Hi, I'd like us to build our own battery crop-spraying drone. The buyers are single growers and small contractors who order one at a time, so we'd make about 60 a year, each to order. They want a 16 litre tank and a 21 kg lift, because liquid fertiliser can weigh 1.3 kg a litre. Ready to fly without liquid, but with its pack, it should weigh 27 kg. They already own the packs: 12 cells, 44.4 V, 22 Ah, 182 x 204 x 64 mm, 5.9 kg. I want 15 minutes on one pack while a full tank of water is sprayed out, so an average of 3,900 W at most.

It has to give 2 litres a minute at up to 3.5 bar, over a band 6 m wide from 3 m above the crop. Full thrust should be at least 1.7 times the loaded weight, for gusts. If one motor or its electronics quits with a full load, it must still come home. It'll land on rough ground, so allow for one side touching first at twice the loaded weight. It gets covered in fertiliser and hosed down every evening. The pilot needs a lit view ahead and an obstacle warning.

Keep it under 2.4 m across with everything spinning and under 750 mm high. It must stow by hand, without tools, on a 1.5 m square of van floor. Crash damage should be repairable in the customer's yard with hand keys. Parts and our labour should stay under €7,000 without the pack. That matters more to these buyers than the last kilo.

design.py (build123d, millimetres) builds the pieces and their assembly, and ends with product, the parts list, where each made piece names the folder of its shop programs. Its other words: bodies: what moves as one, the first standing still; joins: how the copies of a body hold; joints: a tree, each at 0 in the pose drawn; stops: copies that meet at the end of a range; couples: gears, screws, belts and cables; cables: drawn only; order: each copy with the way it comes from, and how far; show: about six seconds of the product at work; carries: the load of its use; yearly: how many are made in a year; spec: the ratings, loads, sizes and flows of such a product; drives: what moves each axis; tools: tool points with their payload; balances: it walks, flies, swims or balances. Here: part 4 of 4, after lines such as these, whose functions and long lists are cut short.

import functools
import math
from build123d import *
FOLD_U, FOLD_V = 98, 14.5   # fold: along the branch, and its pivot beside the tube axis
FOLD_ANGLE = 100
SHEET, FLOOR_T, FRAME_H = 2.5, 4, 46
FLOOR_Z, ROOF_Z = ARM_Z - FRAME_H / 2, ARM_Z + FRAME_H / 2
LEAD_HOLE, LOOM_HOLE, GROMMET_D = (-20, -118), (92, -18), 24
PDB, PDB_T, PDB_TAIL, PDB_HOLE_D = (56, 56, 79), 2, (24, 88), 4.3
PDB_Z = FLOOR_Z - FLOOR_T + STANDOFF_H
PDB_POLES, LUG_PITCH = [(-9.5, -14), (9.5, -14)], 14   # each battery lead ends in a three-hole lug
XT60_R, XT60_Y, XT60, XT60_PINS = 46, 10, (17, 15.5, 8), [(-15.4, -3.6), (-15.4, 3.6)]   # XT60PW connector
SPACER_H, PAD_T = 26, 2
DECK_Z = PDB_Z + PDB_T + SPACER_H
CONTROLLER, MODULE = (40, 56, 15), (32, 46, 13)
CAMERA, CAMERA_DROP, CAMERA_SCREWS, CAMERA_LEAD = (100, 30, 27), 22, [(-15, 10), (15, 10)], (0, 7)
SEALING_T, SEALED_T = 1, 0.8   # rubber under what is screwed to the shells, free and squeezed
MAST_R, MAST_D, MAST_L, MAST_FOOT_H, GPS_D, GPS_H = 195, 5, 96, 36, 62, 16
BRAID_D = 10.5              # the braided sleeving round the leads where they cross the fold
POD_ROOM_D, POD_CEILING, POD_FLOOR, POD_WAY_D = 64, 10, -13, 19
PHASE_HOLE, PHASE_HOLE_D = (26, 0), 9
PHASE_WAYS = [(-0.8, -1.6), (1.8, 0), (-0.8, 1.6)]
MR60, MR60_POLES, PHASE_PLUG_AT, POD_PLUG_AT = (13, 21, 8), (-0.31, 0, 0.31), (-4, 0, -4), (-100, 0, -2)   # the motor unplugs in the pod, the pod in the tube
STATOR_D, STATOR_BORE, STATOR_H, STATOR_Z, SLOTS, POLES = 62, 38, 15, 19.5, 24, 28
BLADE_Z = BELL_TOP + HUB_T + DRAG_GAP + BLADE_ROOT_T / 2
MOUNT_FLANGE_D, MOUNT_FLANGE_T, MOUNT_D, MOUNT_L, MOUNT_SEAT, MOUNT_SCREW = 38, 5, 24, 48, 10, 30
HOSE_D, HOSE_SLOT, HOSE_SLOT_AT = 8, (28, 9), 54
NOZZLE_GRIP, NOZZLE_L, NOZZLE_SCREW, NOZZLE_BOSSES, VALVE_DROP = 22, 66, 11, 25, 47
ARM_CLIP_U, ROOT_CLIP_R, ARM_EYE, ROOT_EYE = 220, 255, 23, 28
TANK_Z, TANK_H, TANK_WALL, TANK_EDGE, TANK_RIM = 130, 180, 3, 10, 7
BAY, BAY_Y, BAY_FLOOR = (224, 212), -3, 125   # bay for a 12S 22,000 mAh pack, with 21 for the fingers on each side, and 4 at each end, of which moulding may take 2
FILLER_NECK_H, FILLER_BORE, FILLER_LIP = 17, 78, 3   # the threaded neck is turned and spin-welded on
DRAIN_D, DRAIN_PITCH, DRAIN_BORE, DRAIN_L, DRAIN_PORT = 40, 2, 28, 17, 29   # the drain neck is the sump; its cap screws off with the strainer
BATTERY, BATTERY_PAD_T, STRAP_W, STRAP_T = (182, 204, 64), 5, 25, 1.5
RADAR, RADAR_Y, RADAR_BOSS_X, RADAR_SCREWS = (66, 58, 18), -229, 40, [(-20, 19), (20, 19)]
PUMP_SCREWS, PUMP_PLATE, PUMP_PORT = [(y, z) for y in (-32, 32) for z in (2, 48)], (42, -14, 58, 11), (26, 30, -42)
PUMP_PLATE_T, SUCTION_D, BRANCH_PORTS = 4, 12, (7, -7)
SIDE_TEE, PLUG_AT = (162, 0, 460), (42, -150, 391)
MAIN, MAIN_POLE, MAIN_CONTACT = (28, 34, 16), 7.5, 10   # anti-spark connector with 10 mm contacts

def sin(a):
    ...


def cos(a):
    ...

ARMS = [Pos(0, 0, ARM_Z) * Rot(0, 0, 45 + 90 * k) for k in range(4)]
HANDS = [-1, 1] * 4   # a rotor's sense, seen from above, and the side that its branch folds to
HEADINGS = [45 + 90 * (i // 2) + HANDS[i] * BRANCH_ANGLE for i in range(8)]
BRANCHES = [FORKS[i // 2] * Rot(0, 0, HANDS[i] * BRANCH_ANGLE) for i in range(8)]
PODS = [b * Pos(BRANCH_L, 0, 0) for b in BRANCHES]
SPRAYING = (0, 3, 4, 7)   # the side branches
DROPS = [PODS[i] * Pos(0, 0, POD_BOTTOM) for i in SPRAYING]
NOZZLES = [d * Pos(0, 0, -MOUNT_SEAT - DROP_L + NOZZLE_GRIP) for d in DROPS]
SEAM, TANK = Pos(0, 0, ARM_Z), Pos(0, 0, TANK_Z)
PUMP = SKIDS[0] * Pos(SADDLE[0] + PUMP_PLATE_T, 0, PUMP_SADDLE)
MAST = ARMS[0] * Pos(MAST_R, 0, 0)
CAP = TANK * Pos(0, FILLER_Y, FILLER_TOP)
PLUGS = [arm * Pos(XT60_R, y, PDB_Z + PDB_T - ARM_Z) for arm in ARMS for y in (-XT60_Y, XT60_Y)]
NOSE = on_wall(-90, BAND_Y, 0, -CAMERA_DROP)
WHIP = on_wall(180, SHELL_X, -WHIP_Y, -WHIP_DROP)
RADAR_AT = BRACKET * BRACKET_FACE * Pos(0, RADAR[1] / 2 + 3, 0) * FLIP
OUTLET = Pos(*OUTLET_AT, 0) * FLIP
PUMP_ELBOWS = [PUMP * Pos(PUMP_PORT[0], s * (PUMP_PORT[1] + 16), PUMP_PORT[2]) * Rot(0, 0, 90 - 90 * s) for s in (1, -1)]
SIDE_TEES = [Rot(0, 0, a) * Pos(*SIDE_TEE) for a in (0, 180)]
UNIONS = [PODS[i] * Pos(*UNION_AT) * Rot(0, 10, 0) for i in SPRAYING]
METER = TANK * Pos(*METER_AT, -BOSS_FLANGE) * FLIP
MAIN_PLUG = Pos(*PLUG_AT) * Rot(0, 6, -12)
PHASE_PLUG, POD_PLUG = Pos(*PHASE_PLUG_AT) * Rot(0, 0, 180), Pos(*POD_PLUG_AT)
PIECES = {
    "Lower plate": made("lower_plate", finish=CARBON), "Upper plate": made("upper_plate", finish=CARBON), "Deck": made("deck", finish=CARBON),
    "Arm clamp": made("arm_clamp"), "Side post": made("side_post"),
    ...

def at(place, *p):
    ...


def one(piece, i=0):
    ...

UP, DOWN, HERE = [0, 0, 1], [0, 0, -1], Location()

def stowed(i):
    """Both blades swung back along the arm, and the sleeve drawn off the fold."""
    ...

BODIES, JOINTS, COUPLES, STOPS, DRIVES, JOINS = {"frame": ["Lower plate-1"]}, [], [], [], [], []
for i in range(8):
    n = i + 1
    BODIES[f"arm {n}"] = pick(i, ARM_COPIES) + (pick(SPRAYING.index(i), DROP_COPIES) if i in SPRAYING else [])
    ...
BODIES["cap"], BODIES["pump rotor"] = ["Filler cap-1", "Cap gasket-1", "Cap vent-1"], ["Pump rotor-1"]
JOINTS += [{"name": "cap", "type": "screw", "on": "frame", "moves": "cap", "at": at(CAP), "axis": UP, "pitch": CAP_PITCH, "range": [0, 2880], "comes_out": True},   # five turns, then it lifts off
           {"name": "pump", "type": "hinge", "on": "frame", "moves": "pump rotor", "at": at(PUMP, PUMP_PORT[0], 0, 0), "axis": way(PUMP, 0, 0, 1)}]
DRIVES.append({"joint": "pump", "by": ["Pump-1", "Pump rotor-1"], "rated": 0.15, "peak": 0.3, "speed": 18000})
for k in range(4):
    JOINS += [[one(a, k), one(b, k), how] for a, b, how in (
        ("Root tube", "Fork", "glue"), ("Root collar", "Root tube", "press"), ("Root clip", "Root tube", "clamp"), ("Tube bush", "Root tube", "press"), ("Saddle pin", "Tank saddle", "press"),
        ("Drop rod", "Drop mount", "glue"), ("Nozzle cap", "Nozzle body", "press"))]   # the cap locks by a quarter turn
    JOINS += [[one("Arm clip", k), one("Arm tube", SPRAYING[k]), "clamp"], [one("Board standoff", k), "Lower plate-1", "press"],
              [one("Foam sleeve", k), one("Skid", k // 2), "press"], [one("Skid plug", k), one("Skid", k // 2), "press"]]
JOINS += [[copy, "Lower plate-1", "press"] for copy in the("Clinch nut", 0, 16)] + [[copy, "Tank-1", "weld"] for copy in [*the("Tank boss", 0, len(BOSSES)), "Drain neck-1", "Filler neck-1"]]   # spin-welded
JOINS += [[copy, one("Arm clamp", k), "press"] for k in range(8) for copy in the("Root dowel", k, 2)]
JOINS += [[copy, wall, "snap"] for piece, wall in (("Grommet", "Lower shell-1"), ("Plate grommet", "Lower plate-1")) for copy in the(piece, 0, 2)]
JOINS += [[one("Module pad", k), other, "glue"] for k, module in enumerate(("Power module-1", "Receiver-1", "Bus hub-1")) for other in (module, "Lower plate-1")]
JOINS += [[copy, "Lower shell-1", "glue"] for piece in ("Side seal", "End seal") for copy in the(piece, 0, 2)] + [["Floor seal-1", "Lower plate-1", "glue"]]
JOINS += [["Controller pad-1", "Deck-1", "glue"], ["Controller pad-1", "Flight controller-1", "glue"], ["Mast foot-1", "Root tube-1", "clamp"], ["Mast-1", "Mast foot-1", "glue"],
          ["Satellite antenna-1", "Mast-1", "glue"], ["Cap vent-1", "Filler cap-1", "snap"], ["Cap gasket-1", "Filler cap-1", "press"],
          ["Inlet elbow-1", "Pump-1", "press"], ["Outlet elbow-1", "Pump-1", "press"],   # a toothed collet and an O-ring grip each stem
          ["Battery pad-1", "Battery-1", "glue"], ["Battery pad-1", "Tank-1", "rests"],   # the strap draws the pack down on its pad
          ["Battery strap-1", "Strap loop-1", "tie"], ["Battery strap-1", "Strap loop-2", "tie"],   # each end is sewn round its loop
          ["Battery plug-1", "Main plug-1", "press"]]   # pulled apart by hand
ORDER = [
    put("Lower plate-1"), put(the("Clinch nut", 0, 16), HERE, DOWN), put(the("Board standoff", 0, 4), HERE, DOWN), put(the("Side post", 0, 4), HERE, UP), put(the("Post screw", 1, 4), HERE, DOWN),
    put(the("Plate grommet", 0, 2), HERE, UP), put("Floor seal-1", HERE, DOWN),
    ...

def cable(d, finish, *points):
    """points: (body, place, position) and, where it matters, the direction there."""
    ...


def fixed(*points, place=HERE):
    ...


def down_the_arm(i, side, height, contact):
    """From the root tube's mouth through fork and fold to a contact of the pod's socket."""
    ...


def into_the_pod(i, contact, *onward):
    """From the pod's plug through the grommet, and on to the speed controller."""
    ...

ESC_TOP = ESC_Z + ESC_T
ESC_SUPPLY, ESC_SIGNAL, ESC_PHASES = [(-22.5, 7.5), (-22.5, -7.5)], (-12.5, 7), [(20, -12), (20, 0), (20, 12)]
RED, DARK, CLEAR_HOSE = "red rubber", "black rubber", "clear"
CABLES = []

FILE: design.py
for i in range(8):
    arm = f"arm {i + 1}"
    for pole, finish, land in zip((1, -1), (RED, DARK), ESC_SUPPLY):
        CABLES += [cable(4, finish, ("frame", PLUGS[i], (0.7 * XT60[0], pole * 3.6, XT60[2] / 2), (1, -0.2 * HANDS[i], 0.1)), *down_the_arm(i, 1, 2.2 * pole, 3.4 * pole)),
                   cable(4, finish, *into_the_pod(i, 3.4 * pole, ((*land, ESC_TOP), (0.3, 0, -1))))]
    east, north = math.copysign(1, cos(45 + 90 * (i // 2))), math.copysign(1, sin(45 + 90 * (i // 2)))
    port = ((east * (CONTROLLER[0] / 2 - 2), north * (14 + 2 * HANDS[i]), DECK_Z + SHEET + PAD_T + CONTROLLER[2] / 2), (east, 0, 0))
    CABLES += [cable(2.5, "grey rubber", *fixed(port), ("frame", ARMS[i // 2], (50, 4 * HANDS[i], 19)), ("frame", ARMS[i // 2], (66, 5 * HANDS[i], 8)), *down_the_arm(i, 5, 0, 0)),
               cable(2.5, "grey rubber", *into_the_pod(i, 0, ((*ESC_SIGNAL, ESC_TOP + 4.3), (1, 0.5, -1)))),
               cable(BRAID_D, "black fabric", ("frame", BRANCHES[i], (FOLD_U - 30, 0, 0), (1, 0, 0)), (arm, BRANCHES[i], (FOLD_U + 30, 0, 0), (1, 0, 0)))]
    for land, share, (dx, dy) in zip(ESC_PHASES, MR60_POLES, PHASE_WAYS):
        x, y, contact, r = PHASE_HOLE[0] + dx, PHASE_HOLE[1] + dy, -share * MR60[1], 25.5 - 9 * share
        loop = [(arm, PODS[i] * Rot(0, 0, a), (r, 0, z), (0, -1, 0)) for a, z in ((135, 6.5), (85, 6.5), (35, 1))]   # over the capacitors; it lets the base hang 70 below the top
        CABLES += [cable(2.5, DARK, (arm, PODS[i], (*land, ESC_TOP), UP), (arm, PODS[i] * PHASE_PLUG, (-MR60[0], contact, MR60[2] / 2), (1, 0, 0))),
                   cable(2.5, DARK, (arm, PODS[i] * PHASE_PLUG, (0.7 * MR60[0], contact, MR60[2] / 2), (1, 0, 0)), *loop, *[(arm, PODS[i], (x, y, z), UP) for z in (POD_CEILING, STATOR_Z - 2)])]
for pole, finish, (x, y) in zip((1, -1), (RED, DARK), PDB_POLES):
    lead_x, lead_y = LEAD_HOLE[0] - 4.2 * pole, LEAD_HOLE[1]
    CABLES += [
        cable(8, finish, *fixed(((x, y - 6, PDB_Z + PDB_T + 12), (0, -1, 0)), ((x, -50, 503), (0, -1, 0)), ((lead_x, -90, 503), (0, -1, 0)), ((lead_x, lead_y, 474), DOWN), ((lead_x, lead_y, 438), DOWN)),
              ("frame", MAIN_PLUG, (-MAIN[0], MAIN_POLE * pole, 0), (1, 0, 0))),
        cable(8, finish, ("frame", MAIN_PLUG, (MAIN[0] / 2, MAIN_POLE * pole, 0), (1, 0, 0)), *fixed(((88 - 6 * pole, -122, 368), (0, 1, -0.4)), ((78 - 5 * pole, -78, TANK_Z + BAY_FLOOR + BATTERY_PAD_T + BATTERY[2]), DOWN)))]
FC_Z, MODULE_Z, PDB_TOP = DECK_Z + SHEET + PAD_T + CONTROLLER[2] / 2, FLOOR_Z + PAD_T + MODULE[2] / 2, PDB_Z + PDB_T
PDB_OUTLETS = [(12, 76), (-12, 76)]


def up_the_loom(dx, dy):
    """Through the grommet in the belly and the lower plate, into the right-hand bay."""
    x, y = LOOM_HOLE[0] + dx, LOOM_HOLE[1] + dy
    return [((x, y, 452), UP), ((x, y, 484), UP)]


CABLES += [
    cable(4, DARK, *fixed(((*PDB_OUTLETS[0], PDB_TOP + 10), UP), (12, 56, 514), (14, 26, 507), (52, 14, 506), ((88, 20, MODULE_Z), (1, 0, 0)))),                 # board to power module
    cable(3, DARK, *fixed(((88, 9, MODULE_Z), (-1, 0, 0)), (58, 10, 512), (42, 8, 527), ((18, 0, FC_Z), (-1, 0, 0)))),                                         # power module to flight controller
    cable(3, DARK, *fixed(((88, 31, MODULE_Z), (-1, 0, 0)), (62, 18, 504), (22, 22, 503), (6, 62, 507), ((11, 100, MODULE_Z), (0, 1, 0)))),                     # power module to hub
    cable(3, DARK, *fixed(((0, 100, MODULE_Z), (0, -1, 0)), (-4, 70, 512), (-10, 50, 527), ((-10, 28, FC_Z), (0, -1, 0)))),                                     # hub to flight controller
    cable(3, DARK, *fixed(((-82, 0, MODULE_Z), (1, 0, 0)), (-58, 6, 512), (-42, 8, 527), ((-18, 0, FC_Z), (1, 0, 0)))),                                         # receiver to flight controller
    cable(2, DARK, *fixed(((-82, -3.4, MODULE_Z), (1, 0, 0)), (-58, 2.6, 512), (-42, 4.6, 527), ((-18, -3.4, FC_Z), (1, 0, 0)))),                               # stop line, from the receiver to the gate on the motor outputs
    cable(3, DARK, *fixed(((-82, 11, MODULE_Z), (1, 0, 0)), (-56, 14, 504), (-22, 22, 503), (-18, 62, 509), (-14, 86, 507), ((-11, 100, MODULE_Z), (0, 1, 0)))),                # receiver to hub
    cable(2, DARK, *fixed(((-102, 23, MODULE_Z), (0, 1, 0)), (-110, 39, 490)), ("frame", SEAM * WHIP, (0, 0, -7), UP)),                                         # aerial lead
    cable(3, DARK, ("frame", SEAM * NOSE, (*CAMERA_LEAD, SEALED_T), DOWN), *fixed(((0, -132, 488), (0, 1, 0.1)), (4, -90, 496), (0, -62, 498), (-22, -24, 512), (-56, -12, 506), ((-82, -11, MODULE_Z), (-1, 0, 0)))),   # camera to receiver
    cable(3.5, DARK, *fixed(((0, -14, MAST_FOOT_H + MAST_L - 10), DOWN), (-3, -11, 80), (-8, -22, 26), (-12, -29, -8), place=MAST), *fixed((158, 70, 478), (158, 34, 474), (140, 22, 446), (112, 2, 436), *up_the_loom(3, 4), (72, -12, 510), (48, -18, 527), (30, -38, FC_Z), (13, -42, FC_Z), ((8, -28, FC_Z), (0, 1, 0)))),   # satellite antenna
    cable(4, DARK, ("frame", RADAR_AT, (0, -RADAR[1] / 2 - 14, RADAR[2] / 2), (0, -1, 0)), *fixed((30, -212, 108), (100, -140, 126), (170, -40, 160), (188, -24, 215), (166, -22, 300), (126, -24, 390), *up_the_loom(-3, -4),
                                                                                              (68, -16, 504), (24, -10, 510), (-10, 24, 510), (-4, 62, 504), (-3, 86, 498), ((-5, 98, MODULE_Z), (0, 1, 0)))),   # radar
    cable(3, DARK, ("frame", METER, (10, -14, 20), (1, -1, 0)), *fixed((120, 44, 116), (176, 34, 166), (187, 28, 215), (165, 26, 300), (122, 4, 390), *up_the_loom(-3, 4), (68, -10, 512), (44, -8, 527), ((18, -2, FC_Z), (-1, 0, 0)))),   # flow meter
    cable(4, RED, ("frame", PUMP, (PUMP_PORT[0], -8, 62), UP), *fixed((146, -22, 432), (112, -24, 432), *up_the_loom(3, -4), (70, -14, 501), (22, 4, 506), (-10, 34, 508), (-12, 58, 514), ((*PDB_OUTLETS[1], PDB_TOP + 10), DOWN))),   # pump supply
    cable(2.5, DARK, ("frame", PUMP, (PUMP_PORT[0], 8, 62), UP), *fixed((146, -14, 428), (110, -16, 428), *up_the_loom(0, 0), (68, -18, 514), (44, -12, 527), ((18, -12, FC_Z), (-1, 0, 0)))),   # pump command
    cable(SUCTION_D, CLEAR_HOSE, ("frame", TANK * OUTLET, (18, 0, DRAIN_PORT), (1, 0, 0)), ("frame", METER, (-24, 0, 14), (1, 0, 0))),
    cable(SUCTION_D, CLEAR_HOSE, ("frame", METER, (24, 0, 14), (1, 0, 0)), *fixed((170, 30, 128), (232, 42, 195)), ("frame", PUMP_ELBOWS[0], (0, 0, -10), UP))]
for s, tee in enumerate(SIDE_TEES):
    feed = [(208, -44, 380), (184, -20, 405)] if s == 0 else [(200, -62, 380), (160, -112, 434), (112, -134, 451), (68, -118, 441), (30, -90, 437), (-30, -90, 437), (-68, -118, 441), (-112, -134, 451), (-152, -110, 442), (-172, -50, 408)]
    CABLES.append(cable(HOSE_D, CLEAR_HOSE, *[("frame", PUMP_ELBOWS[1], (BRANCH_PORTS[1 - s], 0, z), UP) for z in (10, 34)], *fixed(*feed), ("frame", tee, (0, 0, -10), UP)))
for j, i in enumerate(SPRAYING):
    arm, east, north, out = f"arm {i + 1}", math.copysign(1, cos(HEADINGS[i])), math.copysign(1, sin(HEADINGS[i])), (1, 0, 0)
    x, _, z = SIDE_TEE
    CABLES += [
        cable(HOSE_D, CLEAR_HOSE, *fixed(((east * x, north * 10, z), (0, north, 0)), ((east * x, north * 100, z + 2), (0, north, 0))), ("frame", ARMS[i // 2], (ROOT_CLIP_R, 0, -ROOT_EYE), out),
              ("frame", BRANCHES[i], (20, 42 * HANDS[i], -44)), (arm, BRANCHES[i], (165, 14 * HANDS[i], -40)), (arm, BRANCHES[i], (ARM_CLIP_U, 0, -ARM_EYE), out), (arm, BRANCHES[i], (300, 0, -30)), (arm, UNIONS[j], (-10, 0, 0), out)),
        cable(HOSE_D, CLEAR_HOSE, (arm, UNIONS[j], (10, 0, 0), out), (arm, UNIONS[j], (24, 0, 0), out), (arm, DROPS[j], (-7, 0, -MOUNT_SEAT - HOSE_SLOT_AT), (1, 0, -1.6)), (arm, DROPS[j], (0, 0, -MOUNT_SEAT - HOSE_SLOT_AT - 30), DOWN),
              (arm, NOZZLES[j], (0, 0, -NOZZLE_GRIP - 10), DOWN))]

product = {
    "name": "Eight-rotor crop-spraying drone", "yearly": 60, "pieces": PIECES, "bodies": BODIES, "joins": JOINS, "joints": JOINTS, "couples": COUPLES, "stops": STOPS, "drives": DRIVES, "order": ORDER, "cables": CABLES,
    "balances": True,
    "tools": [{"on": "Tank-1", "at": at(TANK, 0, 0, TANK_H / 2), "payload_kg": 21}],
    "carries": [{"on": ["Tank-1"], "newtons": 210}],
    "show": [
        {"move": {"pump": 1800, **{f"rotor {i + 1}": 1440 * HANDS[i] for i in range(8)}}, "seconds": 3.5, "steady": True},
        {"move": {joint: value for i in range(8) for joint, value in stowed(i).items()}, "seconds": 1},
        {"move": {f"fold {i + 1}": FOLD_ANGLE for i in range(0, 8, 2)}, "seconds": 1},
        {"move": {f"fold {i + 1}": 62 for i in range(1, 8, 2)}, "seconds": 0.8}],
    "spec": {"grams": 27000,
             "volts": 44.4, "watts": 3900, "run_hours": 0.25,
             "flows": [{"of": "water", "bar": 0, "in": at(CAP, 0, 0, -FILLER_NECK_H), "out": at(TANK * OUTLET, 22, 0, DRAIN_PORT), "bore": 4},
                       {"of": "water", "bar": 3.5, "in": at(NOZZLES[0], 0, 0, -NOZZLE_GRIP - 6), "out": at(NOZZLES[0], 0, 0, -NOZZLE_L - 24), "bore": 1}],
             "loads": [{"on": one("Hub cap", i), "newtons": 118, "way": UP, "at": at(PODS[i], 0, 0, BLADE_Z)} for i in (0, 1)]}}
